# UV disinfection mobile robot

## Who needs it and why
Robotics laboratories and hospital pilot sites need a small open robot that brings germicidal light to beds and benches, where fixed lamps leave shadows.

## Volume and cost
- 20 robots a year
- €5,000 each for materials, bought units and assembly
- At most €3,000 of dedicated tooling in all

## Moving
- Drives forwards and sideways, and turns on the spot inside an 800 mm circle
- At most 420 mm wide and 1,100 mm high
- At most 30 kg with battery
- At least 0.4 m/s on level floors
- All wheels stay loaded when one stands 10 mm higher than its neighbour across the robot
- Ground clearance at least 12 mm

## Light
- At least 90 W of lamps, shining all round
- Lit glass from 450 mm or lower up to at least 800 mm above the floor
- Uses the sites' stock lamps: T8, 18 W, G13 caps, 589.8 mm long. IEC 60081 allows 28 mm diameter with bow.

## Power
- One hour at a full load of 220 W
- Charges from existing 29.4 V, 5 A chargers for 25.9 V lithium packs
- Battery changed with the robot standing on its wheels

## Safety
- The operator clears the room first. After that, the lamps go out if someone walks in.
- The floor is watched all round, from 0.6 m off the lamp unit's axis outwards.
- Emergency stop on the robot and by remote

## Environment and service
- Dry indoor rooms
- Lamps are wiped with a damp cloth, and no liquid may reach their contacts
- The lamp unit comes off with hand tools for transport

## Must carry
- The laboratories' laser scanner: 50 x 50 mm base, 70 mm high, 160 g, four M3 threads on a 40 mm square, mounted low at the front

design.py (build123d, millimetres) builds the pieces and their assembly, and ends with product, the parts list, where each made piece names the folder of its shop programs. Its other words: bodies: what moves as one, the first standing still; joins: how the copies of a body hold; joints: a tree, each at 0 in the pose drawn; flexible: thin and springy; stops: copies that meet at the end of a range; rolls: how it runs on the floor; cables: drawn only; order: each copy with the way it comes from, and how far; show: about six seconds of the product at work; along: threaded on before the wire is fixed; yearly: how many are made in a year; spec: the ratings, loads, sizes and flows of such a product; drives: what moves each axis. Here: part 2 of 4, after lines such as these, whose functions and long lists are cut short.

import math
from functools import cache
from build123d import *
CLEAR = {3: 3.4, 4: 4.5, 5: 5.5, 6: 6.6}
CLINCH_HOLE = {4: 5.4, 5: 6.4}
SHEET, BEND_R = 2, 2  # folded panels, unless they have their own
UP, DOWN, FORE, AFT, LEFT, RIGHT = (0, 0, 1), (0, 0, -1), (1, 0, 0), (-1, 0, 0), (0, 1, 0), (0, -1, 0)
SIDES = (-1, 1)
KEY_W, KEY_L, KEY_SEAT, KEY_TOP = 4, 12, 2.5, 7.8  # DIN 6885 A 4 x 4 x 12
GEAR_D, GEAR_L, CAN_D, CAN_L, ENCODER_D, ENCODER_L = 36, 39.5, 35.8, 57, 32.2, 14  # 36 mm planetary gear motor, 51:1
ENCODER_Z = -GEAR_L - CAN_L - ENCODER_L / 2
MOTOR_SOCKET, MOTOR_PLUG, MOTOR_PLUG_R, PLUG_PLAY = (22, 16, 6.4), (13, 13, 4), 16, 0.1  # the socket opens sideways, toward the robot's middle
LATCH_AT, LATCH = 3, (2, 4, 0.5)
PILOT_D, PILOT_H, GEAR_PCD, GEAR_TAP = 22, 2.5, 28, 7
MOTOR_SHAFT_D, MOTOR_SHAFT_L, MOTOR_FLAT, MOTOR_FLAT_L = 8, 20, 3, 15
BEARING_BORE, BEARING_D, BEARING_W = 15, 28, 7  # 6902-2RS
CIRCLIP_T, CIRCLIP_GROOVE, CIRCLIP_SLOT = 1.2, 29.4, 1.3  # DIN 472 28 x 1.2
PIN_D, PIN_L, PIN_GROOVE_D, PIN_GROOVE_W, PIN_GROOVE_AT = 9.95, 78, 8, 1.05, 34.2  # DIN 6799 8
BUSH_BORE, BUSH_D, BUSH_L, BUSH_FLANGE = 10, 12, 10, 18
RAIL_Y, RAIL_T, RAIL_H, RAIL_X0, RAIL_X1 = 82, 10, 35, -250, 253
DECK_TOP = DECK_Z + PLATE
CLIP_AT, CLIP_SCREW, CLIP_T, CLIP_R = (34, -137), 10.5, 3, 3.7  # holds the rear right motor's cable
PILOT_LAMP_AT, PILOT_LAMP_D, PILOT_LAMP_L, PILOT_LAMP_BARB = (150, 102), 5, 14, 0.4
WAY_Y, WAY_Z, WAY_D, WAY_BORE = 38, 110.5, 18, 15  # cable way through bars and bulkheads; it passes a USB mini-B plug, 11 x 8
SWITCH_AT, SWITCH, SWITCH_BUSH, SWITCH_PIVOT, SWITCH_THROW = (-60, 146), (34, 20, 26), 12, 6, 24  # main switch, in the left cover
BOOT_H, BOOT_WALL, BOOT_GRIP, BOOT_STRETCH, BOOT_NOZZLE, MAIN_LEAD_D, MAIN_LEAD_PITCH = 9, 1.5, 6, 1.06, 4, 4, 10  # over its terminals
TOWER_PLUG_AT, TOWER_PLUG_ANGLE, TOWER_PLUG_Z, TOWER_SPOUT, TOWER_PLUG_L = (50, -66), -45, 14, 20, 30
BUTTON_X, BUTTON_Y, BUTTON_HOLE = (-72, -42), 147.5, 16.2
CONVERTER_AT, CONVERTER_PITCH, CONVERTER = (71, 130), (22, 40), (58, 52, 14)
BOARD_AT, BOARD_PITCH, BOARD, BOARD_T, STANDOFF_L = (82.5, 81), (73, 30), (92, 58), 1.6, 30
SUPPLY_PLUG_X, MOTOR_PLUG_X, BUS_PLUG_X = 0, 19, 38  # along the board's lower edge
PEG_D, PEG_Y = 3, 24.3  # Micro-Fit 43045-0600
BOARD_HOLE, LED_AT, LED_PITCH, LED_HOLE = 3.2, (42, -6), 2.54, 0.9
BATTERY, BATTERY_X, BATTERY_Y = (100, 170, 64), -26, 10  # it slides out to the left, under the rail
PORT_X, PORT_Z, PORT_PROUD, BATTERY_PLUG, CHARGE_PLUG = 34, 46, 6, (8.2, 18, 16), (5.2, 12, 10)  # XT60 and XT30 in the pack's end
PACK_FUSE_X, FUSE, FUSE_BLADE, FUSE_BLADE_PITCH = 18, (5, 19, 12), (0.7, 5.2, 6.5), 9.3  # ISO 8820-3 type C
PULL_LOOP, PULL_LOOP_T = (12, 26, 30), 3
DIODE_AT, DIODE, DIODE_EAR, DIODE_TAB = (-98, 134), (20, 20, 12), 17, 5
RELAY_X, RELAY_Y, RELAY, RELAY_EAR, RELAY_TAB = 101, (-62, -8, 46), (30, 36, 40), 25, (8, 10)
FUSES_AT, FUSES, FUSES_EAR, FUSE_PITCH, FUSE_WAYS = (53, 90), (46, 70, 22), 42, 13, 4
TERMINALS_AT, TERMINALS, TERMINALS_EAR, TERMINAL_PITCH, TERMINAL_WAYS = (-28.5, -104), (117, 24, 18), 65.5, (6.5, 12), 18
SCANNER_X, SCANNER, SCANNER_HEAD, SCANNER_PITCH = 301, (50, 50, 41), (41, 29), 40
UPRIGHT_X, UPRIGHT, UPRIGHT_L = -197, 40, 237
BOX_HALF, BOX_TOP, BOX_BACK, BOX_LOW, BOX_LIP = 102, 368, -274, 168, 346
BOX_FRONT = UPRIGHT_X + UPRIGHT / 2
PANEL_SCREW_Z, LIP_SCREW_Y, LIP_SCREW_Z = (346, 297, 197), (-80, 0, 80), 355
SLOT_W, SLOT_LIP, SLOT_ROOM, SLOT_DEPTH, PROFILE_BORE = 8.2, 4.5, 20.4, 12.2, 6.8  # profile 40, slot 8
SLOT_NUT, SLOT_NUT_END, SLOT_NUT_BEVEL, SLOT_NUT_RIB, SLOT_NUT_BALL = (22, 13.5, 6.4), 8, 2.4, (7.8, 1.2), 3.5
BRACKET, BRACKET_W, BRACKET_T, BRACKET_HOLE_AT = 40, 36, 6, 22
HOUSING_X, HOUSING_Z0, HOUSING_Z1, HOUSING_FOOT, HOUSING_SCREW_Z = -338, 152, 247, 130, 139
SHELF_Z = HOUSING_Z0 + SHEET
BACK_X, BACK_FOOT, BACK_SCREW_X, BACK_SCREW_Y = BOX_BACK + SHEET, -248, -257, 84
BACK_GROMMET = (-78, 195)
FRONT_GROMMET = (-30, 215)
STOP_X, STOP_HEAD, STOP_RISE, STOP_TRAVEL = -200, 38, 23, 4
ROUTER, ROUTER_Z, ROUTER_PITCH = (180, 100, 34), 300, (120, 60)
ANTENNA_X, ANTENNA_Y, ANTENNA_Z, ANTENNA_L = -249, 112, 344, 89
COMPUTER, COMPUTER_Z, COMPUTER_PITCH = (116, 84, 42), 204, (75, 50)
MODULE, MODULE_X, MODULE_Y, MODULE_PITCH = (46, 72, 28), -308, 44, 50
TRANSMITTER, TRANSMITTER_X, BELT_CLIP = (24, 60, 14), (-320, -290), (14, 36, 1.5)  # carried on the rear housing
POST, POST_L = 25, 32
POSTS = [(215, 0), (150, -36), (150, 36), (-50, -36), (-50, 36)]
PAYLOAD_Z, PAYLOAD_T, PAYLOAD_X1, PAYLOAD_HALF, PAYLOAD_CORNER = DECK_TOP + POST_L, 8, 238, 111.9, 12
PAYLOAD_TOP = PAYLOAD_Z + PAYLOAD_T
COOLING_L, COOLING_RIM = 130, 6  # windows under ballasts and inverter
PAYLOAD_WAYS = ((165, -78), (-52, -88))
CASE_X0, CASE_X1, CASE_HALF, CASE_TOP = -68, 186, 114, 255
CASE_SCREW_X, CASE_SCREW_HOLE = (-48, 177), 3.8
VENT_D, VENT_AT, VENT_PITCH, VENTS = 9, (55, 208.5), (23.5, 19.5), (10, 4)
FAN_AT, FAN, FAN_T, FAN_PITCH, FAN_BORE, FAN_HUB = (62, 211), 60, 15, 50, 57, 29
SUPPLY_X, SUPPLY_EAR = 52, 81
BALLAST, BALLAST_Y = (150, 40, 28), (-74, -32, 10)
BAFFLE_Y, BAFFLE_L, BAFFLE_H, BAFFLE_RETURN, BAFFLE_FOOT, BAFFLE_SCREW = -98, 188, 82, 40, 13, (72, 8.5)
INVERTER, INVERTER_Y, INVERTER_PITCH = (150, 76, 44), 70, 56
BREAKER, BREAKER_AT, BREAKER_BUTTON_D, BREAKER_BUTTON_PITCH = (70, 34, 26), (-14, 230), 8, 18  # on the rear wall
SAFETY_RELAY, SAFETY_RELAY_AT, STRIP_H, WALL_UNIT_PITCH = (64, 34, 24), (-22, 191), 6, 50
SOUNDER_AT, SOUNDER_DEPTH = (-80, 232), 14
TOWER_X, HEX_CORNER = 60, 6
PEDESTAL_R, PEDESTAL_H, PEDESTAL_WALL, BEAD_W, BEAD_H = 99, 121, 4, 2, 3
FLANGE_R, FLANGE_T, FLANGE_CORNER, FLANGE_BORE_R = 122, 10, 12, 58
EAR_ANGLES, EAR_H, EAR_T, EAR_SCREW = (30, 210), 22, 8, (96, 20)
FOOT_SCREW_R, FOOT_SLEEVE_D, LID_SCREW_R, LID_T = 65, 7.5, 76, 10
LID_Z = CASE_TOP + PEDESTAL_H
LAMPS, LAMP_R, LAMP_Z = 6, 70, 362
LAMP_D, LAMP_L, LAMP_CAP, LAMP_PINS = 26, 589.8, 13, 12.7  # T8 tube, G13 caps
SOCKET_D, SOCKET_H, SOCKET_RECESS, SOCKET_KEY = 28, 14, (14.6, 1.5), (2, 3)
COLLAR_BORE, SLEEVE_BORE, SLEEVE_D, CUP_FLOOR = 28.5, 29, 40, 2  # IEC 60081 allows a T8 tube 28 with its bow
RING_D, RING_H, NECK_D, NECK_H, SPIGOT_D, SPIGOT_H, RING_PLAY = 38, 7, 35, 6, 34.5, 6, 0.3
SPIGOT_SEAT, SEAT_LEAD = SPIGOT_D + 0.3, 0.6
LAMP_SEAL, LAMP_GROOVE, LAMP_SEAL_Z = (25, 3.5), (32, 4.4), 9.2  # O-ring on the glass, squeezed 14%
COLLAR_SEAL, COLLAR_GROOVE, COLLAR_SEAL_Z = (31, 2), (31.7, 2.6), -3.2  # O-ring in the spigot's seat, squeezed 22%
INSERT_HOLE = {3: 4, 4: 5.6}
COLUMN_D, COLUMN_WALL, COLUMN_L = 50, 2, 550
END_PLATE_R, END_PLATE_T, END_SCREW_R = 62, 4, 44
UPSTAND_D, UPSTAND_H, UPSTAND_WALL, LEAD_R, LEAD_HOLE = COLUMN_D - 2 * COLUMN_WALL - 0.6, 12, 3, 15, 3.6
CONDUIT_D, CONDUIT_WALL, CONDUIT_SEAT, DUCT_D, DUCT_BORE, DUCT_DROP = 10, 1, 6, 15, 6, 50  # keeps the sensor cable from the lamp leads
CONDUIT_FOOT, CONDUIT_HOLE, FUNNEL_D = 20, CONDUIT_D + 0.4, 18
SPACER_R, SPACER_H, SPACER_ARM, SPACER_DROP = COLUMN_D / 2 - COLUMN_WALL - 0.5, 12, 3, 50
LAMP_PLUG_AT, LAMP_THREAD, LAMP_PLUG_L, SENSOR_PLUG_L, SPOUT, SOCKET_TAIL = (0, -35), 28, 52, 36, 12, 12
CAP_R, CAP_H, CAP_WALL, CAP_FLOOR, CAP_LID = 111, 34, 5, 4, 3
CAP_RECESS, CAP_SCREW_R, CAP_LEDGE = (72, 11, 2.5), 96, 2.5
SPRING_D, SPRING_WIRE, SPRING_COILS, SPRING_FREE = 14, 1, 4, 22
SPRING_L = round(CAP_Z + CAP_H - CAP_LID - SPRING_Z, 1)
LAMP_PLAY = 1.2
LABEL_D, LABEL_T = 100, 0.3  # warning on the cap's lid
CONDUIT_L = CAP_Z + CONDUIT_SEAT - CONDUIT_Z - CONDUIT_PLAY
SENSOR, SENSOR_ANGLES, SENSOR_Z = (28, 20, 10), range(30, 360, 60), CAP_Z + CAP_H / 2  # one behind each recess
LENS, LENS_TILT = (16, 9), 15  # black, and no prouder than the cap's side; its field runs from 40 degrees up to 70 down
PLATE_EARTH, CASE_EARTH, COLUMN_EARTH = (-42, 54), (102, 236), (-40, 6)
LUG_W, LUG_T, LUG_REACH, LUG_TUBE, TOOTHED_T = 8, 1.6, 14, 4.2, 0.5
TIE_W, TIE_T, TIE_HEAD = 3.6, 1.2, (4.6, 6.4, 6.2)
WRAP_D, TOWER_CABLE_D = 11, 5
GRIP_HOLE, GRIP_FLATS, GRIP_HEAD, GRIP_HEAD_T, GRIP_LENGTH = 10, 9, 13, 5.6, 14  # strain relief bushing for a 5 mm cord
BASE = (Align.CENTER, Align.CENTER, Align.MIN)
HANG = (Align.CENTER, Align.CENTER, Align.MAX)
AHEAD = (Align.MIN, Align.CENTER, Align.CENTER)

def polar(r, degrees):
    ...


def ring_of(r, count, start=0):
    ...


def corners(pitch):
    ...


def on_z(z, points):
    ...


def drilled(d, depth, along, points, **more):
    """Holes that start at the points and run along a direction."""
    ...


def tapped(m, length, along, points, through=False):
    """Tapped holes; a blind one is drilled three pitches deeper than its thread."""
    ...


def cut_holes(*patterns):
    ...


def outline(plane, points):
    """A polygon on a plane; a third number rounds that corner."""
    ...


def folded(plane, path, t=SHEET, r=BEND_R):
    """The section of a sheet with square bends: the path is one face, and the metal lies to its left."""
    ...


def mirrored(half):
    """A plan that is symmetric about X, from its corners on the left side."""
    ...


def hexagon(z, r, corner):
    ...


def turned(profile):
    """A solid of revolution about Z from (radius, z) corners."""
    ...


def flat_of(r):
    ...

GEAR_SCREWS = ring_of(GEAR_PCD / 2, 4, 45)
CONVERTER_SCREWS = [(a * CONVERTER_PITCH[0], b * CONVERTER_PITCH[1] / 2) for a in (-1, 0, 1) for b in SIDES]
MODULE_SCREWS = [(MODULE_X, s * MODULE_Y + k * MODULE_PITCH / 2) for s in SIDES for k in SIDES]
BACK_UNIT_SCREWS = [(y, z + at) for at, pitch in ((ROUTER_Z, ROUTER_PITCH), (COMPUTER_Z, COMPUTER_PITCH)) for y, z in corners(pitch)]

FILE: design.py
def make_box_front():
    """Front panel and lid in one; origin on the lid, over the uprights' front faces."""
    back = BOX_BACK - BOX_FRONT
    with BuildPart() as front:
        extrude(folded(Plane.XZ, [(SHEET, BOX_LOW - BOX_TOP), (SHEET, 0), (back, 0), (back, BOX_LIP - BOX_TOP)]), BOX_HALF, both=True)
        cut_holes(
            drilled(CLEAR[5], SHEET, FORE, [(0, s * RAIL_Y, z - BOX_TOP) for s in SIDES for z in PANEL_SCREW_Z]),
            drilled(CLEAR[5], SHEET, FORE, [(back, y, LIP_SCREW_Z - BOX_TOP) for y in LIP_SCREW_Y]),
            drilled(BUTTON_HOLE, SHEET, DOWN, [(STOP_X - BOX_FRONT, 0, 0)]),
            drilled(WAY_D, SHEET, FORE, [(0, FRONT_GROMMET[0], FRONT_GROMMET[1] - BOX_TOP)]))
    return front.part


def make_box_back():
    """Carries router and computer; origin at the heel of its foot."""
    with BuildPart() as back:
        extrude(folded(Plane.XZ, [(0, UPRIGHT_L + DECK_TOP - SHELF_Z), (0, 0), (BACK_FOOT - BACK_X, 0)]), BOX_HALF, both=True)
        cut_holes(
            drilled(CLINCH_HOLE[4], SHEET, FORE, [(0, y, LIP_SCREW_Z - SHELF_Z) for y in LIP_SCREW_Y]),
            drilled(CLINCH_HOLE[4], SHEET, UP, [(BACK_SCREW_X - BACK_X, s * BACK_SCREW_Y, 0) for s in SIDES]),
            drilled(CLEAR[4], SHEET, FORE, [(0, y, z - SHELF_Z) for y, z in BACK_UNIT_SCREWS]),
            drilled(16, SHEET, FORE, [(0, BACK_GROMMET[0], BACK_GROMMET[1] - SHELF_Z)]))
    return back.part


def make_rear_housing():
    """A shelf on the uprights' rear faces that wraps round behind the box; origin at the shelf's top front edge."""
    x0 = UPRIGHT_X - UPRIGHT / 2
    rear, roof = HOUSING_X + SHEET - x0, HOUSING_Z1 - SHEET - SHELF_Z
    with BuildPart() as housing:
        extrude(folded(Plane.XZ, [(0, HOUSING_FOOT - SHELF_Z), (0, 0), (rear, 0), (rear, roof), (BOX_BACK - x0, roof)]), BOX_HALF, both=True)
        cut_holes(
            drilled(CLEAR[5], SHEET, AFT, [(0, s * RAIL_Y, HOUSING_SCREW_Z - SHELF_Z) for s in SIDES]),
            drilled(CLEAR[4], SHEET, DOWN, [(x - x0, y, 0) for x, y in MODULE_SCREWS]),
            drilled(CLEAR[5], SHEET, DOWN, [(BACK_SCREW_X - x0, s * BACK_SCREW_Y, 0) for s in SIDES]))
    return housing.part


# ======== Payload plate and enclosure

POST_HOLES = [tapped(6, 11, DOWN, [(0, 0, POST_L)]), tapped(6, 11, UP, [(0, 0, 0)])]
BALLAST_SCREWS = [(SUPPLY_X + s * SUPPLY_EAR, y) for y in BALLAST_Y for s in SIDES]
INVERTER_SCREWS = [(SUPPLY_X + x, INVERTER_Y + y) for x, y in corners((2 * SUPPLY_EAR, INVERTER_PITCH))]
BAFFLE_SCREWS = [(SUPPLY_X + s * BAFFLE_SCREW[0], BAFFLE_Y - BAFFLE_SCREW[1]) for s in SIDES]
PAYLOAD_HOLES = [
    tapped(4, PAYLOAD_T, DOWN, on_z(PAYLOAD_T, [*BALLAST_SCREWS, *INVERTER_SCREWS, *BAFFLE_SCREWS, PLATE_EARTH]), through=True),
    *[tapped(3, 8, (0, -s, 0), [(x, s * PAYLOAD_HALF, PAYLOAD_T / 2) for x in CASE_SCREW_X]) for s in SIDES]]
FOOT_SCREWS = [polar(FOOT_SCREW_R, a) for a in range(30, 360, 60) if a not in EAR_ANGLES] + [
    tuple(Vector(EAR_SCREW[0], s * EAR_SCREW[1]).rotate(Axis.Z, a))[:2] for a in EAR_ANGLES for s in SIDES]
FAN_SCREWS = [(FAN_AT[0] + y, FAN_AT[1] + z) for y, z in corners((FAN_PITCH, FAN_PITCH))]
WALL_UNIT_HOLES = [(s * WALL_UNIT_PITCH / 2, 0) for s in SIDES]
WALL_UNIT_SCREWS = [(y + aside, z) for y, z in (BREAKER_AT, SAFETY_RELAY_AT) for aside, _ in WALL_UNIT_HOLES]


def make_payload_post():
    with BuildPart() as post:
        Box(POST, POST, POST_L, align=BASE)
        cut_holes(*POST_HOLES)
    return post.part


def make_payload_plate():
    with BuildPart() as plate:
        extrude(outline(Plane.XY, mirrored([(CASE_X0, PAYLOAD_HALF, 2), (PAYLOAD_X1, PAYLOAD_HALF, PAYLOAD_CORNER)])), PAYLOAD_T, UP)
        with BuildSketch():
            for y, width in (*[(y, BALLAST[1]) for y in BALLAST_Y], (INVERTER_Y, INVERTER[1])):
                with Locations((SUPPLY_X, y)):
                    RectangleRounded(COOLING_L, width - 2 * COOLING_RIM, 8)
        extrude(amount=PAYLOAD_T, mode=Mode.SUBTRACT)
        cut_holes(drilled(CLEAR[6], PAYLOAD_T, UP, on_z(0, POSTS)), drilled(WAY_D, PAYLOAD_T, UP, on_z(0, PAYLOAD_WAYS)), *PAYLOAD_HOLES)
    return plate.part


def make_enclosure():
    """Top on z = 0, with four walls folded down; the side walls reach over the payload plate's edges."""
    bend = BEND_R + SHEET
    end_z, side_z, relief = PAYLOAD_TOP - CASE_TOP, PAYLOAD_Z - 1 - CASE_TOP, bend + SHEET
    middle, length = (CASE_X0 + CASE_X1) / 2, CASE_X1 - CASE_X0
    with BuildPart() as case:
        extrude(folded(Plane.XZ, [(CASE_X1, end_z), (CASE_X1, 0), (CASE_X0, 0), (CASE_X0, end_z)]), CASE_HALF - relief, both=True)
        extrude(folded(Plane.YZ.offset(middle), [(CASE_HALF, side_z), (CASE_HALF, 0), (-CASE_HALF, 0), (-CASE_HALF, side_z)]), length / 2 - relief, both=True)
        with BuildSketch(Plane.XZ.offset(CASE_HALF - SHEET), Plane.XZ.offset(-CASE_HALF)) as wall:
            with Locations((middle, -relief)):
                Rectangle(length, -side_z - relief, align=(Align.CENTER, Align.MAX))
            fillet(wall.vertices(), 3)
        extrude(amount=SHEET)
        with BuildSketch(Plane.YZ.offset(CASE_X0), Plane.YZ.offset(CASE_X1 - SHEET)):
            with Locations((0, -relief)):
                Rectangle(2 * (CASE_HALF - SHEET - 0.5), -end_z - relief, align=(Align.CENTER, Align.MAX))
        extrude(amount=SHEET)
        with BuildSketch(Plane.XZ):
            with Locations((VENT_AT[0], VENT_AT[1] - CASE_TOP)):
                with GridLocations(*VENT_PITCH, *VENTS):
                    Circle(VENT_D / 2)
        extrude(amount=CASE_HALF, both=True, mode=Mode.SUBTRACT)
        with BuildSketch(Plane.YZ.offset(CASE_X0)):  # the fan's grille
            for k in range(-3, 4):
                with Locations((FAN_AT[0] + 7.5 * k, FAN_AT[1] - CASE_TOP)):
                    SlotOverall(round(2 * math.sqrt((FAN_BORE / 2) ** 2 - (7.5 * k) ** 2)) - 2, 5, rotation=90)
        extrude(amount=SHEET, mode=Mode.SUBTRACT)
        cut_holes(
            drilled(CLEAR[4], SHEET, FORE, [(CASE_X0, y, z - CASE_TOP) for y, z in (*FAN_SCREWS, *WALL_UNIT_SCREWS, CASE_EARTH)]),
            drilled(BREAKER_BUTTON_D + 2, SHEET, FORE, [(CASE_X0, BREAKER_AT[0] + s * BREAKER_BUTTON_PITCH / 2, BREAKER_AT[1] - CASE_TOP) for s in SIDES]),
            drilled(BUTTON_HOLE, SHEET, FORE, [(CASE_X0, SOUNDER_AT[0], SOUNDER_AT[1] - CASE_TOP)]),
            drilled(CASE_SCREW_HOLE, 2 * CASE_HALF, LEFT, [(x, -CASE_HALF, PAYLOAD_Z + PAYLOAD_T / 2 - CASE_TOP) for x in CASE_SCREW_X]),
            drilled(CLINCH_HOLE[5], SHEET, DOWN, [(TOWER_X + x, y, 0) for x, y in FOOT_SCREWS]),
            drilled(BUTTON_HOLE, SHEET, DOWN, [(TOWER_X, 0, 0)]),
            drilled(LAMP_THREAD + 0.2, SHEET, DOWN, [(TOWER_X + LAMP_PLUG_AT[0], LAMP_PLUG_AT[1], 0)]))
    return case.part


def make_vent_baffle():
    """Stands between the vents and the ballasts' terminals; origin under its outer face."""
    half, relief = BAFFLE_L / 2, BEND_R + 2 * SHEET
    with BuildPart() as baffle:
        extrude(folded(Plane.XY.offset(relief), [(-half, BAFFLE_RETURN), (-half, 0), (half, 0), (half, BAFFLE_RETURN)]), BAFFLE_H - relief, UP)
        extrude(folded(Plane.YZ, [(-BAFFLE_FOOT, 0), (SHEET, 0), (SHEET, 2 * relief)]), half - 2 * relief, both=True)
        cut_holes(drilled(CLEAR[4], SHEET, UP, [(s * BAFFLE_SCREW[0], -BAFFLE_SCREW[1], 0) for s in SIDES]))
    return baffle.part


# ======== Lamp tower

LAMP_PLACES = ring_of(LAMP_R, LAMPS)
LID_SCREWS = ring_of(LID_SCREW_R, 6, 30)
END_SCREWS = ring_of(END_SCREW_R, 6, 30)
CAP_SCREWS = ring_of(CAP_SCREW_R, 6)
LEAD_HOLES = ring_of(LEAD_R, 12)
END_PLATE_EARTH = tapped(4, END_PLATE_T, UP, [(*COLUMN_EARTH, 0)], through=True)


def cut_collar_seats(z, along):
    """Seats for the collars' spigots, each with a lead-in for the O-ring."""
    cut_holes(drilled(SPIGOT_SEAT, SPIGOT_H + 0.5, along, on_z(z, LAMP_PLACES)))
    with Locations(*[Plane(origin=p, z_dir=along) for p in on_z(z, LAMP_PLACES)]):
        Cone(SPIGOT_SEAT / 2 + SEAT_LEAD, SPIGOT_SEAT / 2 - SEAT_LEAD, 4 * SEAT_LEAD, align=BASE, mode=Mode.SUBTRACT)


def make_pedestal():
    """A hexagonal sleeve with a bead at its foot, on a flange with an ear on two opposite flats."""
    flat = flat_of(PEDESTAL_R)
    with BuildPart() as pedestal:
        extrude(hexagon(0, FLANGE_R, FLANGE_CORNER), FLANGE_T)
        chamfer(pedestal.edges().group_by(Axis.Z)[-1], 1.5)
        extrude(hexagon(FLANGE_T, PEDESTAL_R + BEAD_W / flat_of(1), HEX_CORNER + BEAD_W), BEAD_H)
        fillet(pedestal.edges().group_by(Axis.Z)[-1], 1.5)
        extrude(hexagon(0, PEDESTAL_R, HEX_CORNER), PEDESTAL_H)
        chamfer(pedestal.edges().group_by(Axis.Z)[-1], 0.8)
        extrude(hexagon(FLANGE_T, PEDESTAL_R - PEDESTAL_WALL / flat_of(1), HEX_CORNER / 2), PEDESTAL_H, mode=Mode.SUBTRACT)
        for angle in EAR_ANGLES:
            plane = Plane((0, 0, 0), (*polar(1, angle), 0), (*polar(1, angle - 90), 0))
            extrude(outline(plane, [(flat - 1, FLANGE_T), (flat + 16, FLANGE_T), (flat + 14, FLANGE_T + EAR_H / 2), (flat - 1, FLANGE_T + EAR_H)]), EAR_T / 2, both=True)
        for angle in range(30, 360, 60):  # bosses for the lid
            plane = Plane((0, 0, 0), (*polar(1, angle), 0), (*polar(1, angle - 90), 0))
            extrude(outline(plane, [(flat - 2, PEDESTAL_H - 30), (flat - 2, PEDESTAL_H), (LID_SCREW_R - 6, PEDESTAL_H), (LID_SCREW_R - 6, PEDESTAL_H - 14)]), 6, both=True)
        cut_holes(
            drilled(2 * FLANGE_BORE_R, FLANGE_T, UP, [(0, 0, 0)]),
            drilled(FOOT_SLEEVE_D, FLANGE_T, UP, on_z(0, FOOT_SCREWS)),
            drilled(INSERT_HOLE[4], 10, DOWN, on_z(PEDESTAL_H, LID_SCREWS)))
    return pedestal.part


def make_pedestal_lid():
    """Six cups hang under it for the lower sockets; six bosses on top carry the column's end plate.

    The leads pass through an upstand inside the column, so that what is spilt on the lid runs off outside."""
    seat, top = LAMP_Z - SOCKET_H - LID_Z, LID_T + UPSTAND_H
    with BuildPart() as lid:
        extrude(hexagon(0, PEDESTAL_R, HEX_CORNER), LID_T)
        chamfer(lid.edges().group_by(Axis.Z)[0] + lid.edges().group_by(Axis.Z)[-1], 0.8)
        Cylinder(UPSTAND_D / 2, top, align=BASE)
        chamfer(lid.edges().group_by(Axis.Z)[-1], 1)
        Cylinder(UPSTAND_D / 2 - UPSTAND_WALL, top - UPSTAND_WALL, align=BASE, mode=Mode.SUBTRACT)
        with Locations((0, 0, -DUCT_DROP)):
            Cylinder(DUCT_D / 2, DUCT_DROP + top, align=BASE)
        with Locations(*on_z(0, LAMP_PLACES)):
            Cylinder(SLEEVE_BORE / 2 + 2.5, CUP_FLOOR - seat, align=HANG)
        with Locations(*on_z(LID_T, END_SCREWS)):
            Cylinder(6, RING_H, align=BASE)
        cut_holes(drilled(SLEEVE_BORE, LID_T - seat, DOWN, on_z(LID_T, LAMP_PLACES)))
        cut_collar_seats(LID_T, DOWN)
        with Locations(*on_z(seat, LAMP_PLACES)):
            Cylinder(SOCKET_RECESS[0] / 2 - 0.3, SOCKET_RECESS[1], align=BASE)
        with Locations((0, 0, seat)):
            with PolarLocations(LAMP_R + SLEEVE_BORE / 2, LAMPS):
                Box(2 * SOCKET_KEY[0], SOCKET_KEY[1] - 0.6, SOCKET_H - 1, align=BASE)  # keys each socket, with its pin holes across the radius
        with Locations((0, 0, seat + 2)):
            with PolarLocations(LAMP_R - SLEEVE_BORE / 2, LAMPS):
                Box(10, 9, 12, align=BASE, mode=Mode.SUBTRACT)  # windows for the leads
        with Locations((0, 0, top)):
            Cone(CONDUIT_D / 2, CONDUIT_D / 2 + 1, 1, align=HANG, mode=Mode.SUBTRACT)  # lead-in for the conduit
        cut_holes(
            drilled(DUCT_BORE, DUCT_DROP + top, DOWN, [(0, 0, top)]), drilled(CONDUIT_HOLE, CONDUIT_FOOT, DOWN, [(0, 0, top)]),
            drilled(LEAD_HOLE, UPSTAND_WALL, DOWN, on_z(top, LEAD_HOLES)),
            drilled(3.6, 6, UP, on_z(seat - CUP_FLOOR, LAMP_PLACES)),
            drilled(INSERT_HOLE[4], 10.5, DOWN, on_z(LID_T + RING_H, END_SCREWS)),
            drilled(4.8, LID_T, UP, on_z(0, LID_SCREWS)), drilled(9, 4, DOWN, on_z(LID_T, LID_SCREWS)))
    return lid.part


def make_lamp_collar():
    """An O-ring on the spigot seals and holds it in its seat; the end plate traps its ring. At a tube's foot a second one, in the bore, seals on the glass."""
    def groove(r, size, z):
        return [(r, z - size[1] / 2), (size[0] / 2, z - size[1] / 2), (size[0] / 2, z + size[1] / 2), (r, z + size[1] / 2)]
    bore, spigot, top, c = COLLAR_BORE / 2, SPIGOT_D / 2, RING_H + NECK_H, 0.5
    return turned([
        (bore, c - SPIGOT_H), (bore + c, -SPIGOT_H), (spigot, -SPIGOT_H), *groove(spigot, COLLAR_GROOVE, COLLAR_SEAL_Z), (spigot, 0),
        (RING_D / 2, 0), (RING_D / 2, RING_H - RING_PLAY), (NECK_D / 2, RING_H - RING_PLAY), (NECK_D / 2, top - c), (NECK_D / 2 - c, top),
        (bore + c, top), (bore, top - c), *groove(bore, LAMP_GROOVE, LAMP_SEAL_Z)[::-1]])


def make_end_plate():
    with BuildPart() as plate:
        with BuildSketch() as plan:
            Circle(END_PLATE_R)
            with Locations(*LAMP_PLACES):
                Circle(NECK_D / 2 + 0.4, mode=Mode.SUBTRACT)
            fillet(plan.vertices().filter_by(lambda v: abs(math.hypot(v.X, v.Y) - END_PLATE_R) < 0.01), 2)
        extrude(amount=END_PLATE_T)
        cut_holes(drilled(COLUMN_D + 0.4, END_PLATE_T, UP, [(0, 0, 0)]), drilled(CLEAR[4], END_PLATE_T, UP, on_z(0, END_SCREWS)), END_PLATE_EARTH)
    return plate.part


def make_column():
    with BuildPart() as column:
        Cylinder(COLUMN_D / 2, COLUMN_L, align=BASE)
        Hole(COLUMN_D / 2 - COLUMN_WALL)
    return column.part


def make_conduit():
    with BuildPart() as conduit:
        Cylinder(CONDUIT_D / 2, CONDUIT_L, align=BASE)
        Hole(CONDUIT_D / 2 - CONDUIT_WALL)
    return conduit.part


def make_conduit_spacer():
    """Three arms centre the conduit's top in the column, which slides on over their slopes; the leads pass between them."""
    root = CONDUIT_D / 2
    with BuildPart() as spacer:
        Cylinder(DUCT_D / 2, SPACER_H, align=BASE)
        for angle in range(0, 360, 120):
            plane = Plane((0, 0, 0), (*polar(1, angle + 90), 0), (*polar(1, angle), 0))
            extrude(outline(plane, [(root, 0), (SPACER_R, 0), (SPACER_R, SPACER_H / 3), (SPACER_R - SPACER_H / 2, SPACER_H), (root, SPACER_H)]), SPACER_ARM / 2, both=True)
        cut_holes(drilled(CONDUIT_HOLE, SPACER_H, UP, [(0, 0, 0)]))
    return spacer.part

def make_cap():
    """A hexagonal tray with a recess in each side, where a presence sensor looks out; its sleeves guide the sprung upper sockets."""
    ledge = CAP_H - CAP_LID
    mouth = ledge - 8
    with BuildPart() as cap:
        extrude(hexagon(0, CAP_R, HEX_CORNER), CAP_H)
        chamfer(cap.edges().group_by(Axis.Z)[0] + cap.edges().group_by(Axis.Z)[-1], 1)
        extrude(hexagon(CAP_FLOOR, CAP_R - CAP_WALL / flat_of(1), 2), CAP_H, mode=Mode.SUBTRACT)
        extrude(hexagon(ledge, CAP_R - CAP_LEDGE / flat_of(1), 4), CAP_LID, mode=Mode.SUBTRACT)
        with Locations((0, 0, CAP_H / 2)):
            with PolarLocations(flat_of(CAP_R), 6, 30):
                Box(2 * CAP_RECESS[2], CAP_RECESS[0], CAP_RECESS[1], mode=Mode.SUBTRACT)
                Box(3 * CAP_WALL, LENS[0] + 0.6, LENS[1] + 0.6, mode=Mode.SUBTRACT)  # window for the lens
        with Locations(*on_z(0, LAMP_PLACES)):
            Cylinder(SLEEVE_D / 2, mouth, align=BASE)
        Cylinder(DUCT_D / 2, CONDUIT_SEAT + 2, align=BASE)
        Cylinder(FUNNEL_D / 2 + 1.5, RING_H, align=HANG)
        Cone(FUNNEL_D / 2, CONDUIT_HOLE / 2, RING_H, align=HANG, mode=Mode.SUBTRACT)  # the funnel catches the conduit 4 off the axis
        with Locations(*on_z(-RING_H, END_SCREWS)):
            Cylinder(6, RING_H + CAP_FLOOR + 2, align=BASE)
        with Locations(*on_z(0, CAP_SCREWS)):
            Cylinder(9.5, ledge, align=BASE)
        with Locations((0, 0, SPIGOT_H + 2)):
            with PolarLocations(LAMP_R - SLEEVE_BORE / 2, LAMPS):
                Box(12, 8, ledge, align=BASE, mode=Mode.SUBTRACT)  # slots for the leads
        with Locations(*on_z(mouth, LAMP_PLACES)):
            Cone(SLEEVE_BORE / 2, SLEEVE_BORE / 2 + 1.5, 3, align=HANG, mode=Mode.SUBTRACT)  # lead-in for tube and socket
        cut_holes(
            drilled(DUCT_BORE, mouth, UP, [(0, 0, 0)]), drilled(CONDUIT_HOLE, CONDUIT_SEAT, UP, [(0, 0, 0)]), drilled(LEAD_HOLE, CAP_FLOOR, UP, on_z(0, LEAD_HOLES)),
            drilled(SLEEVE_BORE, ledge, UP, on_z(0, LAMP_PLACES)),
            drilled(INSERT_HOLE[4], 10.5, UP, on_z(-RING_H, END_SCREWS)), drilled(INSERT_HOLE[3], 8, DOWN, on_z(ledge, CAP_SCREWS)))
        cut_collar_seats(0, UP)
    return cap.part


def make_cap_lid():
    """A peg holds each spring and stops the upper socket; ribs run between them."""
    coil = SPRING_D / 2 - SPRING_WIRE
    with BuildPart() as lid:
        extrude(hexagon(0, CAP_R - (CAP_LEDGE + 0.3) / flat_of(1), 4), CAP_LID)
        with Locations(*on_z(0, LAMP_PLACES)):
            Cylinder(coil - 0.5, SPRING_L - LAMP_PLAY, align=HANG)
            Cylinder(coil - 0.2, 2 * SPRING_WIRE, align=HANG)  # the end coil is bonded here with silicone, so that it comes off with the lid
        with PolarLocations(0, 3):
            Box(2 * (LAMP_R - SPRING_D), 2.5, 6, align=HANG)
        with PolarLocations(flat_of(LAMP_R), 6, 30):
            Box(2.5, LAMP_R - 2 * SPRING_D, 6, align=HANG)
        cut_holes(drilled(3.6, CAP_LID, UP, on_z(0, CAP_SCREWS)))
    return lid.part


def make_lamp_spring():
    with BuildPart() as spring:
        Cylinder(SPRING_D / 2, SPRING_L, align=BASE)
        Hole(SPRING_D / 2 - SPRING_WIRE)
    return spring.part


def make_motor_driver_board():
    with BuildPart() as board:
        with BuildSketch():
            RectangleRounded(*BOARD, 2)
        extrude(amount=BOARD_T)
        cut_holes(
            drilled(BOARD_HOLE, BOARD_T, UP, on_z(0, corners(BOARD_PITCH))),
            drilled(PEG_D, BOARD_T, UP, [(s * MOTOR_PLUG_X, -PEG_Y, 0) for s in SIDES]),
            drilled(LED_HOLE, BOARD_T, UP, [(LED_AT[0] + s * LED_PITCH / 2, LED_AT[1], 0) for s in SIDES]))
    return board.part


# ======== Bought units

def make_gearbox():
    with BuildPart() as box:
        Cylinder(GEAR_D / 2, GEAR_L, align=HANG)
        chamfer(box.edges().filter_by(GeomType.CIRCLE), 0.4)
        Cylinder(PILOT_D / 2 - 0.01, PILOT_H, align=BASE)
        cut_holes(drilled(3, GEAR_TAP, DOWN, on_z(0, GEAR_SCREWS)), drilled(MOTOR_SHAFT_D + 0.2, GEAR_TAP + PILOT_H, DOWN, [(0, 0, PILOT_H)]))
    return box.part


def make_motor_with_encoder():
    with BuildPart() as motor:
        with Locations((0, 0, -GEAR_L)):
            Cylinder(CAN_D / 2, CAN_L, align=HANG)
        fillet(motor.edges().group_by(Axis.Z)[0], 1.2)
        with Locations((0, 0, -GEAR_L - CAN_L)):
            Cylinder(ENCODER_D / 2, ENCODER_L, align=HANG)
        with Locations((0, 0, ENCODER_Z)):
            Box(*MOTOR_SOCKET, align=AHEAD)  # keyed six-way socket
        with Locations((MOTOR_PLUG_R, 0, ENCODER_Z)):
            add(keyed_block(MOTOR_PLUG[0], *[size + 2 * PLUG_PLAY for size in MOTOR_PLUG[1:]]), mode=Mode.SUBTRACT)
        with Locations((MOTOR_PLUG_R + LATCH_AT, 0, ENCODER_Z)):
            Box(*[size + 2 * PLUG_PLAY for size in LATCH[:2]], MOTOR_SOCKET[2] / 2, align=BASE, mode=Mode.SUBTRACT)  # window for the latch
    return motor.part


def keyed_block(length, width, height):
    """A plug's body along +x, with two corners cut off so that it fits one way only."""
    with BuildPart() as block:
        Box(length, width, height, align=AHEAD)
        chamfer(block.edges().filter_by(Axis.X).group_by(Axis.Z)[0], 1.5)
    return block.part


def make_motor_plug():
    top, back = MOTOR_PLUG[2] / 2, LATCH_AT + LATCH[0] / 2
    with BuildPart() as plug:
        add(keyed_block(*MOTOR_PLUG))
        extrude(outline(Plane.XZ, [(back - LATCH[0], top), (back, top), (back, top + LATCH[2])]), LATCH[1] / 2, both=True)
    return plug.part


def make_gearbox_shaft():
    with BuildPart() as shaft:
        with Locations((0, 0, MOTOR_SHAFT_L)):
            Cylinder(MOTOR_SHAFT_D / 2 - 0.01, MOTOR_SHAFT_L + GEAR_TAP - 0.1, align=HANG)
        chamfer(shaft.edges().group_by(Axis.Z)[-1], 0.4)
        with Locations((MOTOR_FLAT + MOTOR_SHAFT_D / 2, 0, MOTOR_SHAFT_L)):
            Box(MOTOR_SHAFT_D, MOTOR_SHAFT_D, MOTOR_FLAT_L, align=HANG, mode=Mode.SUBTRACT)
    return shaft.part


def cased(size, corner, m=None, screws=()):
    """A unit's case on z = 0, with tapped holes in its underside."""
    with BuildPart() as case:
        with BuildSketch():
            RectangleRounded(*size[:2], corner)
        extrude(amount=size[2])
        chamfer(case.edges().group_by(Axis.Z)[-1], 0.8)
        if m:
            cut_holes(drilled(m, 7.5, UP, on_z(0, screws)))
    return case.part


def eared(size, ears, t=3):
    """A unit's case with a flat ear for each screw."""
    with BuildPart() as case:
        add(cased(size, 2))
        with BuildSketch():
            with Locations(*ears):
                RectangleRounded(16, 16, 3)
        extrude(amount=t)
        cut_holes(drilled(CLEAR[4], t, UP, on_z(0, ears)))
    return case.part


def make_battery():
    """Its left end has the power port and the charge port, a fuse holder ahead of each, and a loop to pull it by."""
    end = Plane((0, BATTERY[1] / 2, PORT_Z), FORE, LEFT)
    with BuildPart() as pack:
        Box(*BATTERY, align=BASE)
        fillet(pack.edges().group_by(Axis.Z)[-1] + pack.edges().filter_by(Axis.Z), 5)
        with BuildSketch(end):
            for s, plug in zip(SIDES, (CHARGE_PLUG, BATTERY_PLUG)):
                with Locations((s * PORT_X, 0)):
                    Rectangle(plug[0] + 2, plug[2] + 2)
                with Locations((s * PACK_FUSE_X, 0)):
                    Rectangle(FUSE[0] + 3, FUSE[1] + 3)
        extrude(amount=PORT_PROUD)
        with BuildSketch(end.offset(PORT_PROUD)):
            with GridLocations(2 * PACK_FUSE_X, FUSE_BLADE_PITCH, 2, 2):
                Rectangle(FUSE_BLADE[0] - 0.04, FUSE_BLADE[1])
        extrude(amount=-FUSE_BLADE[2] - 1, mode=Mode.SUBTRACT)
        with BuildSketch(Plane.YZ):
            with Locations(((BATTERY[1] + PULL_LOOP[1]) / 2 - 1, PORT_Z - PULL_LOOP_T)):
                RectangleRounded(*PULL_LOOP[1:], 2 * PULL_LOOP_T)
                RectangleRounded(*[size - 2 * PULL_LOOP_T for size in PULL_LOOP[1:]], PULL_LOOP_T, mode=Mode.SUBTRACT)
        extrude(amount=PULL_LOOP[0] / 2, both=True)
    return pack.part


def make_battery_plug(size):
    return keyed_block(size[1], size[0], size[2])


def make_blade_fuse():
    with BuildPart() as fuse:
        add(cased(FUSE, 1))
        with GridLocations(0, FUSE_BLADE_PITCH, 1, 2):
            Box(*FUSE_BLADE, align=HANG)
    return fuse.part


def make_main_switch_body():
    """It lies under the cover, whose top is z = 0."""
    with BuildPart() as body:
        with Locations((0, 0, -SHEET)):
            Box(*SWITCH, align=HANG)
            Cylinder(SWITCH_BUSH / 2, SHEET + SWITCH_PIVOT + 2, align=BASE)
        cut_holes(drilled(6.1, 5.05, DOWN, [(0, 0, SWITCH_PIVOT + 2)]))
        with Locations(*[(10, s * MAIN_LEAD_PITCH / 2, -SHEET - SWITCH[2]) for s in SIDES]):
            Box(8, 7, BOOT_H - 2, align=HANG)  # screw terminals
    return body.part


def make_terminal_boot():
    """Stretched over the switch's underside, z = 0; each lead leaves through a tight nozzle."""
    mouths = [(0, s * MAIN_LEAD_PITCH / 2, -BOOT_H / 2) for s in SIDES]
    reach = SWITCH[0] / 2 + BOOT_WALL + BOOT_NOZZLE
    with BuildPart() as boot:
        with Locations(*[Plane(origin=p, z_dir=FORE) for p in mouths]):
            Cylinder(MAIN_LEAD_D / 2 + BOOT_WALL, reach, align=BASE)
        with Locations((0, 0, BOOT_GRIP)):
            Box(*[size + 2 * BOOT_WALL for size in SWITCH[:2]], BOOT_GRIP + BOOT_H + BOOT_WALL, align=HANG)
            Box(*[size / BOOT_STRETCH for size in SWITCH[:2]], BOOT_GRIP + BOOT_H, align=HANG, mode=Mode.SUBTRACT)
        cut_holes(drilled(MAIN_LEAD_D, reach, FORE, mouths))
    return boot.part


def make_main_switch_lever():
    with BuildPart() as lever:
        Sphere(3)
        add(turned([(0, 0), (1.8, 0), (2.5, 15, 1.5), (0, 15)]))
    return lever.part


def make_relay():
    with BuildPart() as relay:
        add(eared(RELAY, [(0, RELAY_EAR)]))
        with Locations(*[(s * RELAY_TAB[0], RELAY_TAB[1], RELAY[2]) for s in SIDES]):
            Box(6.3, 0.8, 10, align=BASE)
        with Locations((0, -RELAY_TAB[1], RELAY[2])):
            Box(16, 7, 6, align=BASE)  # four-way socket for coil and mirror contact
    return relay.part


def make_fuse_block():
    with BuildPart() as block:
        add(eared(FUSES, [(0, s * FUSES_EAR) for s in SIDES]))
        with Locations((0, 0, FUSES[2])):
            with GridLocations(0, FUSE_PITCH, 1, FUSE_WAYS):
                Box(*FUSE, rotation=(0, 0, 90), align=BASE)
    return block.part


def make_charge_diode():
    return eared(DIODE, [(0, -DIODE_EAR)])


def make_terminal_block():
    with BuildPart() as block:
        add(eared(TERMINALS, [(s * TERMINALS_EAR, 0) for s in SIDES]))
        with Locations((0, 0, TERMINALS[2])):
            with GridLocations(TERMINAL_PITCH[0], 0, TERMINAL_WAYS, 1):
                Box(3, 4, 2, align=HANG, mode=Mode.SUBTRACT)  # release slots
    return block.part


def make_converter():
    with BuildPart() as converter:
        add(cased(CONVERTER, 3, 3, CONVERTER_SCREWS))
        with Locations((-CONVERTER[0] / 2, 0, 5)):
            Box(12, 22, 8, align=BASE)  # four-way socket
    return converter.part


def make_inverter():
    with BuildPart() as inverter:
        add(eared(INVERTER, corners((2 * SUPPLY_EAR, INVERTER_PITCH))))
        with Locations((0, 0, INVERTER[2])):
            with GridLocations(0, 8, 1, 8):
                Box(INVERTER[0], 4, 5, align=HANG, mode=Mode.SUBTRACT)
        with Locations(*[(s * INVERTER[0] / 2, 0, 26) for s in SIDES]):
            Box(12, 30, 12)  # direct current in at the front, mains out at the rear
    return inverter.part


def make_residual_current_breaker():
    """Its test and reset buttons reach out through the wall that it is screwed to, z = 0."""
    with BuildPart() as breaker:
        add(cased(BREAKER, 3, 4, WALL_UNIT_HOLES))
        with GridLocations(BREAKER_BUTTON_PITCH, 0, 2, 1):
            Cylinder(BREAKER_BUTTON_D / 2, 2 * SHEET, align=HANG)
    return breaker.part


def make_lamp_safety_relay():
    with BuildPart() as relay:
        add(cased(SAFETY_RELAY, 3, 4, WALL_UNIT_HOLES))
        with Locations(*[(s * SAFETY_RELAY[0] / 2, 0, 8) for s in SIDES]):
            Box(2 * STRIP_H, 26, 15, align=BASE)  # plug-in terminal strips
    return relay.part


def make_sounder():
    return turned([(0, -SOUNDER_DEPTH), (8, -SOUNDER_DEPTH), (8, 0), (10, 0), (10, 5, 1.5), (2, 5), (2, 2), (0, 2)])


def make_transmitter(buttons):
    """It lies on z = 0; its belt clip goes round the sheet's edge at y = 0."""
    width, length, t = BELT_CLIP
    with BuildPart() as transmitter:
        with Locations((0, t - TRANSMITTER[1] / 2, 0)):
            add(cased(TRANSMITTER, 4))
        for k in range(buttons):
            with Locations((0, -(k + 1) * TRANSMITTER[1] / 3, TRANSMITTER[2])):
                Cylinder(6, 1.5, align=BASE)
        extrude(outline(Plane.YZ, [
            (t, 0), (0, 0), (0, -SHEET - 0.5), (8 - length, 0.04 - SHEET), (4 - length, 0.04 - SHEET), (-length, -SHEET - t),
            (-length, -SHEET - 2 * t), (4 - length, -SHEET - t), (t, -SHEET - 0.5 - t)]), width / 2, both=True)
    return transmitter.part


def make_ballast():
    with BuildPart() as ballast:
        add(eared(BALLAST, [(s * SUPPLY_EAR, 0) for s in SIDES]))
        with Locations(*[(s * (BALLAST[0] / 2 - 10), 0, BALLAST[2]) for s in SIDES]):
            Box(10, 30, 6, align=BASE)  # push-in terminals
    return ballast.part


def make_computer():
    with BuildPart() as computer:
        add(cased(COMPUTER, 6, 4, corners(COMPUTER_PITCH)))
        with Locations((0, 0, COMPUTER[2])):
            with GridLocations(8, 0, 13, 1):
                Box(4, COMPUTER[1], 6, align=HANG, mode=Mode.SUBTRACT)
    return computer.part


def make_router():
    with BuildPart() as router:
        add(cased(ROUTER, 4, 4, corners(ROUTER_PITCH)))
        with Locations(*[(s * ROUTER[0] / 2, -10, 16) for s in SIDES]):
            with GridLocations(0, 17, 1, 3):
                Box(16, 13, 12, mode=Mode.SUBTRACT)  # network sockets
    return router.part


def make_antenna():
    """Folded at its knuckle; the stub points along +x to the router."""
    with BuildPart() as antenna:
        Sphere(5.5)
        Cone(4.2, 5.4, ANTENNA_L, align=HANG)
        with BuildSketch(Plane.YZ):
            Circle(5)
        extrude(amount=ANTENNA_Y - ROUTER[0] / 2)
    return antenna.part


def make_module():
    with BuildPart() as module:
        add(cased(MODULE, 3, 4, [(0, s * MODULE_PITCH / 2) for s in SIDES]))
        with Locations((0, 0, MODULE[2])):
            Box(10, 56, 8, align=BASE)  # plug-in terminal strip
    return module.part


def make_scanner():
    """Hangs from z = 0, with its optics at the bottom."""
    with BuildPart() as scanner:
        with BuildSketch():
            RectangleRounded(*SCANNER[:2], 4)
        extrude(amount=-SCANNER[2])
        with Locations((0, 0, -SCANNER[2])):
            Cone(SCANNER_HEAD[0] / 2 - 1, SCANNER_HEAD[0] / 2 + 1, SCANNER_HEAD[1], align=HANG)
        fillet(scanner.edges().group_by(Axis.Z)[0], 2)
        Box(10, 14, 4, align=BASE)
        cut_holes(drilled(3, 6.5, DOWN, on_z(0, corners((SCANNER_PITCH, SCANNER_PITCH)))))
    return scanner.part


def make_presence_sensor():
    """Its face lies on z = 0, and it looks along -z; the Fresnel lens leans toward +y, which is down."""
    half, low = LENS[1] / 2, CAP_WALL - CAP_RECESS[2]
    high = low + LENS[1] * math.tan(math.radians(LENS_TILT))
    with BuildPart() as sensor:
        add(cased(SENSOR, 2))
        extrude(outline(Plane.YZ, [(-half, 0), (-half, -high), (half, -low), (half, 0)]), LENS[0] / 2, both=True)
    return sensor.part


def make_warning_label():
    return turned([(0, 0), (LABEL_D / 2, 0), (LABEL_D / 2, LABEL_T), (0, LABEL_T)])


def make_uv_lamp():
    with BuildPart() as lamp:
        r, cap = LAMP_D / 2, LAMP_D / 2 - 0.8
        revolve(outline(Plane.XZ, [(0, 0), (cap, 0), (cap, LAMP_CAP), (r, LAMP_CAP + 2), (r, LAMP_L - LAMP_CAP - 2), (cap, LAMP_L - LAMP_CAP), (cap, LAMP_L), (0, LAMP_L)]), Axis.Z)
        with Locations(*[(0, s * LAMP_PINS / 2, z) for s in SIDES for z in (0, LAMP_L)]):
            Cylinder(1.2, 14.2)
    return lamp.part


def make_lamp_socket():
    pins = [(0, s * LAMP_PINS / 2, 0) for s in SIDES]
    with BuildPart() as socket:
        Cylinder(SOCKET_D / 2, SOCKET_H, align=HANG)
        chamfer(socket.edges().filter_by(GeomType.CIRCLE), 0.6)
        with Locations((SOCKET_D / 2, 0, 0)):
            Box(2 * SOCKET_KEY[0], SOCKET_KEY[1], SOCKET_H, align=HANG, mode=Mode.SUBTRACT)
        with Locations(*pins):
            Cone(1, 3.5, 2.5, align=HANG, mode=Mode.SUBTRACT)  # funnels for the pins
        cut_holes(drilled(2.36, 8, DOWN, pins), drilled(*SOCKET_RECESS, UP, [(0, 0, -SOCKET_H)]), drilled(3, 7.5, UP, [(0, 0, -SOCKET_H)]))
    return socket.part


def make_fan_frame():
    with BuildPart() as frame:
        with BuildSketch():
            RectangleRounded(FAN, FAN, 4)
            Circle(FAN_BORE / 2, mode=Mode.SUBTRACT)
        extrude(amount=FAN_T)
        Cylinder(FAN_HUB / 2, 2.4, align=BASE)
        with PolarLocations((FAN_BORE + FAN_HUB) / 4, 3, 90):
            Box((FAN_BORE - FAN_HUB) / 2 + 1.5, 3.8, 2.4, align=BASE)
        cut_holes(drilled(4.3, FAN_T, UP, on_z(0, corners((FAN_PITCH, FAN_PITCH)))))
    return frame.part


def make_fan_rotor():
    with BuildPart() as rotor:
        with Locations((0, 0, 2.8)):
            Cylinder(FAN_HUB / 2, FAN_T - 3.3, align=BASE)
        with Locations((0, 0, FAN_T / 2 + 1.2)):
            with PolarLocations((FAN_BORE + FAN_HUB) / 4 - 1.5, 7):
                Box((FAN_BORE - FAN_HUB) / 2, 13, 1, rotation=(45, 0, 0))
    return rotor.part


def make_stop_button_body():
    with BuildPart() as body:
        add(turned([(0, -28), (7.5, -28), (7.5, -10), (8, -10), (8, 0), (10, 0), (10, 6), (6.1, 6), (6.1, -2.1), (0, -2.1)]))
        with Locations(*on_z(-28, corners((8, 6)))):
            Box(0.5, 2.8, 6, align=HANG)
    return body.part


def make_stop_button_head():
    r = STOP_HEAD / 2
    return turned([(0, 2), (6, 2), (6, 6 + STOP_TRAVEL), (10, 6 + STOP_TRAVEL), (10, STOP_RISE - 5), (r, STOP_RISE - 3), (r, STOP_RISE - 1.5), (r - 6, STOP_RISE), (0, STOP_RISE)])


def make_push_button_body():
    with BuildPart() as body:
        add(turned([(0, -26), (7, -26), (7, -15), (8, -15), (8, 0), (9, 0), (9, 1.2), (8.2, 2), (7.1, 2), (7.1, -3.1), (0, -3.1)]))
        with Locations(*[(x, 0, -26) for x in (-4, 4)]):
            Box(0.5, 2.8, 7, align=HANG)
    return body.part


def make_push_button_cap():
    return turned([(0, -0.5), (7, -0.5), (7, 4, 1.5), (0, 4)])


def make_panel_socket():
    return turned([(0, -16), (8, -16), (8, 0), (9.5, 0), (9.5, 2), (8, 2), (8, 6), (6.3, 6), (6.3, -6), (0, -6)])


def make_socket_cap():
    return turned([(0, 6), (7.85, 6), (7.85, 2), (10, 2), (10, 8, 1), (0, 8)])


def make_angled_socket():
    """Its plug comes from +x."""
    with BuildPart() as socket:
        add(turned([(0, -16), (8, -16), (8, 0), (10, 0), (10, TOWER_PLUG_Z + 10, 4), (0, TOWER_PLUG_Z + 10)]))
        with BuildSketch(Plane.YZ):
            with Locations((0, TOWER_PLUG_Z)):
                Circle(8)
        extrude(amount=TOWER_SPOUT)
    return socket.part


def make_sealed_socket(thread):
    """Its flange seals on the panel, z = 0."""
    r = thread / 2
    return turned([(0, -SOCKET_TAIL), (r, -SOCKET_TAIL), (r, 0), (r + 2.5, 0), (r + 2.5, 3), (r, 3), (r, SPOUT), (0, SPOUT)])


def make_cable_plug(thread, length):
    """The coupling ring screws on the socket, whose end is z = 0."""
    r = thread / 2
    return turned([(0, 0), (r, 0), (r, -7), (r + 2, -7), (r + 2, 6, 0.6), (r + 0.5, 6), (r + 0.5, length - 10), (0.75 * r, length), (0, length)])


def make_status_led():
    with BuildPart() as led:
        add(turned([(0, 0), (2.9, 0), (2.9, 1), (2.5, 1), (2.5, 8.6, 2.45), (0, 8.6)]))
        with Locations(*[(s * LED_PITCH / 2, 0, 0) for s in SIDES]):
            Box(0.5, 0.5, 4, align=HANG)
    return led.part


def make_pilot_lamp():
    """Its split shank snaps in behind the rail."""
    r = PILOT_LAMP_D / 2
    with BuildPart() as lamp:
        add(turned([(0, -PILOT_LAMP_L), (r - PILOT_LAMP_BARB, -PILOT_LAMP_L), (r + PILOT_LAMP_BARB, -RAIL_T), (r, -RAIL_T), (r, 0), (r + 1, 0), (r + 1, 1), (r, 1), (r, 4, 2.4), (0, 4)]))
        with Locations((0, 0, -PILOT_LAMP_L)):
            Box(3 * PILOT_LAMP_BARB, 2 * PILOT_LAMP_D, RAIL_T, align=BASE, mode=Mode.SUBTRACT)
    return lamp.part


def make_corner_bracket():
    """The corner lies on the y axis; the foot runs along +x, the back up +z."""
    t = BRACKET_T
    with BuildPart() as bracket:
        extrude(outline(Plane.XZ, [(0, 0), (BRACKET, 0), (BRACKET, t), (t, BRACKET), (0, BRACKET)]), BRACKET_W / 2, both=True)
        with Locations((t, 0, t)):
            Box(BRACKET, BRACKET_W - 6, BRACKET, align=(Align.MIN, Align.CENTER, Align.MIN), mode=Mode.SUBTRACT)
        cut_holes(drilled(CLEAR[5], t, UP, [(BRACKET_HOLE_AT, 0, 0)]), drilled(CLEAR[5], t, FORE, [(0, 0, BRACKET_HOLE_AT)]))
    return bracket.part


# ======== Standard parts

def socket_screw(m, length, head):
    """A screw with a hexagon socket under the given head outline."""
    top = head[-1][1]
    with BuildPart() as screw:
        add(turned([(0, -length), (0.38 * m, -length), (m / 2, 0.12 * m - length), (m / 2, 0), *head, (0, top)]))
        with BuildSketch(Plane.XY.offset(top)):
            RegularPolygon(0.32 * m, 6, major_radius=False)
        extrude(amount=-0.55 * top, mode=Mode.SUBTRACT)
    return screw.part


@cache
def make_cap_screw(m, length):
    r = {3: 2.75, 5: 4.25}[m]
    return socket_screw(m, length, [(r, 0), (r, 0.9 * m), (r - 0.1 * m, m)])


@cache
def make_button_screw(m, length):
    r, h = 0.95 * m if m < 6 else 5.25, 0.55 * m
    return socket_screw(m, length, [(r, 0), (r, 0.15 * h), (0.88 * r, 0.45 * h), (0.68 * r, 0.78 * h), (0.42 * m, h)])


def hex_nut(m, flats, height):
    with BuildPart() as nut:
        with BuildSketch():
            RegularPolygon(flats / 2, 6, major_radius=False)
            Circle(m / 2, mode=Mode.SUBTRACT)
        extrude(amount=height)
    return nut.part


def make_lock_nut(m):
    flats, body, height = {3: (5.5, 2.4, 4), 4: (7, 3.2, 5)}[m]
    with BuildPart() as nut:
        add(hex_nut(m, flats, body))
        add(turned([(m / 2, body), (0.47 * flats, body), (0.4 * flats, height), (m / 2, height)]))
    return nut.part


def make_clinch_nut(m):
    r, shank = {4: 3.95, 5: 4.35}[m], CLINCH_HOLE[m] / 2
    return turned([(m / 2, -0.9), (shank, -0.9), (shank, 0), (r, 0), (r, 2), (m / 2, 2)])


def make_insert(m, length, outside):
    return turned([(m / 2, -length), (outside / 2, -length), (outside / 2, 0), (m / 2, 0)])


def make_slot_nut():
    """Its sprung ball presses on the slot's floor, so that it stays where it is put in an upright slot."""
    length, width, height = SLOT_NUT
    ball = SLOT_NUT_BALL / 2
    with BuildPart() as nut:
        with Locations((length / 2 - SLOT_NUT_END, 0, 0)):
            Box(length, width, height, align=HANG)
            chamfer(nut.edges().filter_by(Axis.X).group_by(Axis.Z)[0], SLOT_NUT_BEVEL)
            Box(length, *SLOT_NUT_RIB, align=BASE)
        with Locations((length - SLOT_NUT_END - ball - 0.6, 0, SLOT_LIP - SLOT_DEPTH + ball - 0.04)):
            Sphere(ball)
        Hole(2.5)
    return nut.part


def make_standoff(stud):
    with BuildPart() as standoff:
        Cylinder(0.59 * 5.5, STANDOFF_L, align=BASE)
        chamfer(standoff.edges().filter_by(GeomType.CIRCLE), 0.44)
        with BuildSketch():
            RegularPolygon(2.75, 6, major_radius=False, rotation=30)
        extrude(amount=STANDOFF_L, mode=Mode.INTERSECT)
        cut_holes(drilled(3, 6 if stud else 8, DOWN, [(0, 0, STANDOFF_L)]))
        if stud:
            add(turned([(0, -6), (1.2, -6), (1.5, -5.7), (1.5, -0.75), (1.175, -0.75), (1.175, 0), (0, 0)]))
        else:
            cut_holes(drilled(3, 8, UP, [(0, 0, 0)]))
    return standoff.part


def make_ring(bore, outside, width):
    return turned([(bore / 2, 0), (outside / 2, 0), (outside / 2, width), (bore / 2, width)])


def make_o_ring(bore, cord):
    with BuildPart() as ring:
        Torus((bore + cord) / 2, cord / 2)
    return ring.part


def make_bearing_outer_ring():
    r, w = BEARING_D / 2, BEARING_W
    return turned([(11.9, 0), (r, 0), (r, w), (11.9, w), (11.9, w - 0.3), (9.65, w - 0.3), (9.65, 0.3), (11.9, 0.3)])


def make_parallel_key():
    with BuildPart() as key:
        with BuildSketch():
            SlotOverall(KEY_L, KEY_W)
        extrude(amount=KEY_W)
        chamfer(key.edges().group_by(Axis.Z)[0] + key.edges().group_by(Axis.Z)[-1], 0.2)
    return key.part


def make_flanged_bush():
    r = BUSH_D / 2 + 0.025  # oversize for an H7 bore
    return turned([(BUSH_BORE / 2, 1 - BUSH_L), (r - 0.4, 1 - BUSH_L), (r, 1.8 - BUSH_L), (r, 0), (BUSH_FLANGE / 2, 0), (BUSH_FLANGE / 2, 1), (BUSH_BORE / 2, 1)])


def make_e_clip():
    with BuildPart() as clip:
        with BuildSketch():
            Circle(8)
            Circle(PIN_GROOVE_D / 2, mode=Mode.SUBTRACT)
            with Locations((8, 0)):
                Rectangle(16, 6.5, mode=Mode.SUBTRACT)
        extrude(amount=1)
    return clip.part


def make_circlip():
    outer, band, lug, gap = CIRCLIP_GROOVE / 2, 2.9, 4.8, 5.4
    eyes = [(s * (gap / 2 + 2), lug - outer - 1) for s in SIDES]
    with BuildPart() as clip:
        with BuildSketch():
            Circle(outer)
            with Locations((0, -0.2 * band)):
                Circle(outer - 0.8 * band, mode=Mode.SUBTRACT)
            with Locations(*eyes):
                Circle(2)
                Circle(1, mode=Mode.SUBTRACT)
            Rectangle(gap - 0.2, 2 * outer, align=(Align.CENTER, Align.MAX), mode=Mode.SUBTRACT)
        extrude(amount=CIRCLIP_T)
    return clip.part


def make_cable_clip():
    """A band round the cable, which runs along y; its two legs lie on each other."""
    with BuildPart() as clip:
        with BuildSketch(Plane.XZ):
            Rectangle(CLIP_SCREW + 5, CLIP_T, align=Align.MIN)
            with Locations((0, CLIP_R)):
                Circle(CLIP_R)
                Circle(2.5, mode=Mode.SUBTRACT)
        extrude(amount=5, both=True)
        cut_holes(drilled(CLEAR[4], CLIP_T, UP, [(CLIP_SCREW, 0, 0)]))
    return clip.part


def make_earth_lug():
    """The wire leaves along +x."""
    with BuildPart() as lug:
        with BuildSketch():
            Circle(LUG_W / 2)
            Rectangle(LUG_REACH / 2 + 1, LUG_TUBE - 1, align=(Align.MIN, Align.CENTER))
            Circle(4.3 / 2, mode=Mode.SUBTRACT)
        extrude(amount=LUG_T)
        with BuildSketch(Plane.YZ.offset(LUG_REACH)):
            with Locations((0, LUG_TUBE / 2 + 0.05)):
                Circle(LUG_TUBE / 2)
        extrude(amount=-LUG_REACH / 2)
    return lug.part


def make_strain_relief_bushing():
    tail, corner = GRIP_LENGTH - GRIP_HEAD_T, TOWER_CABLE_D / 2 - 0.01
    with BuildPart() as bushing:
        Cylinder(GRIP_HOLE / 2 - 0.1, SHEET + 0.1, align=HANG)
        with Locations((0, 0, -tail)):
            Cone(GRIP_HOLE / 2 - 0.9, GRIP_HOLE / 2 + 0.5, tail - SHEET - 0.1, align=BASE)  # snaps behind the panel
        Box(2 * GRIP_HOLE, GRIP_FLATS - 0.2, 2 * GRIP_LENGTH, mode=Mode.INTERSECT)
        with BuildSketch():
            Circle(GRIP_HEAD / 2)
            Rectangle(GRIP_HEAD, GRIP_FLATS + 2.4, mode=Mode.INTERSECT)
        extrude(amount=GRIP_HEAD_T)
        fillet(bushing.faces().sort_by(Axis.Z)[-1].edges(), 0.8)
        with BuildSketch(Plane.XY.offset(-tail)):
            RectangleRounded(TOWER_CABLE_D, TOWER_CABLE_D, corner)
        extrude(amount=GRIP_LENGTH, mode=Mode.SUBTRACT)
        for y, z in ((0.5, -tail), (-0.5, -0.35 * tail), (0.5, 0.4 * GRIP_HEAD_T)):
            with BuildSketch(Plane.XY.offset(z)):
                with Locations((0, y)):
                    RectangleRounded(TOWER_CABLE_D, TOWER_CABLE_D, corner)
            extrude(amount=0.4 * tail, mode=Mode.SUBTRACT)  # what stays between are the ridges that bend and grip the cord
        with Locations((0, 0, -tail)):
            Box(2 * GRIP_HOLE, 0.3, tail, align=BASE, mode=Mode.SUBTRACT)  # split between the halves
        with Locations((0, 0, 0)):
            Box(GRIP_HEAD, 0.3, GRIP_HEAD_T, align=(Align.MAX, Align.CENTER, Align.MIN), mode=Mode.SUBTRACT)  # the other side of the head is the hinge
    return bushing.part


def make_bundle_tie():
    """Drawn tight round the wrap, which runs along z; the top of its head is z = 0."""
    r = WRAP_D / 2
    with BuildPart() as tie:
        with Locations((0, 0, (TIE_W - TIE_HEAD[2]) / 2)):
            Cylinder(r + TIE_T, TIE_W, align=HANG)
        with Locations((r + TIE_HEAD[0] / 2 + 0.2, 0, 0)):
            Box(*TIE_HEAD, align=HANG)
        with Locations((r + TIE_T, 0, -TIE_HEAD[2] / 2)):
            Box(TIE_HEAD[0], 2 * TIE_T, TIE_W + 0.6, align=(Align.MIN, Align.CENTER, Align.CENTER), mode=Mode.SUBTRACT)  # for the tail
        Hole(r)
    return tie.part
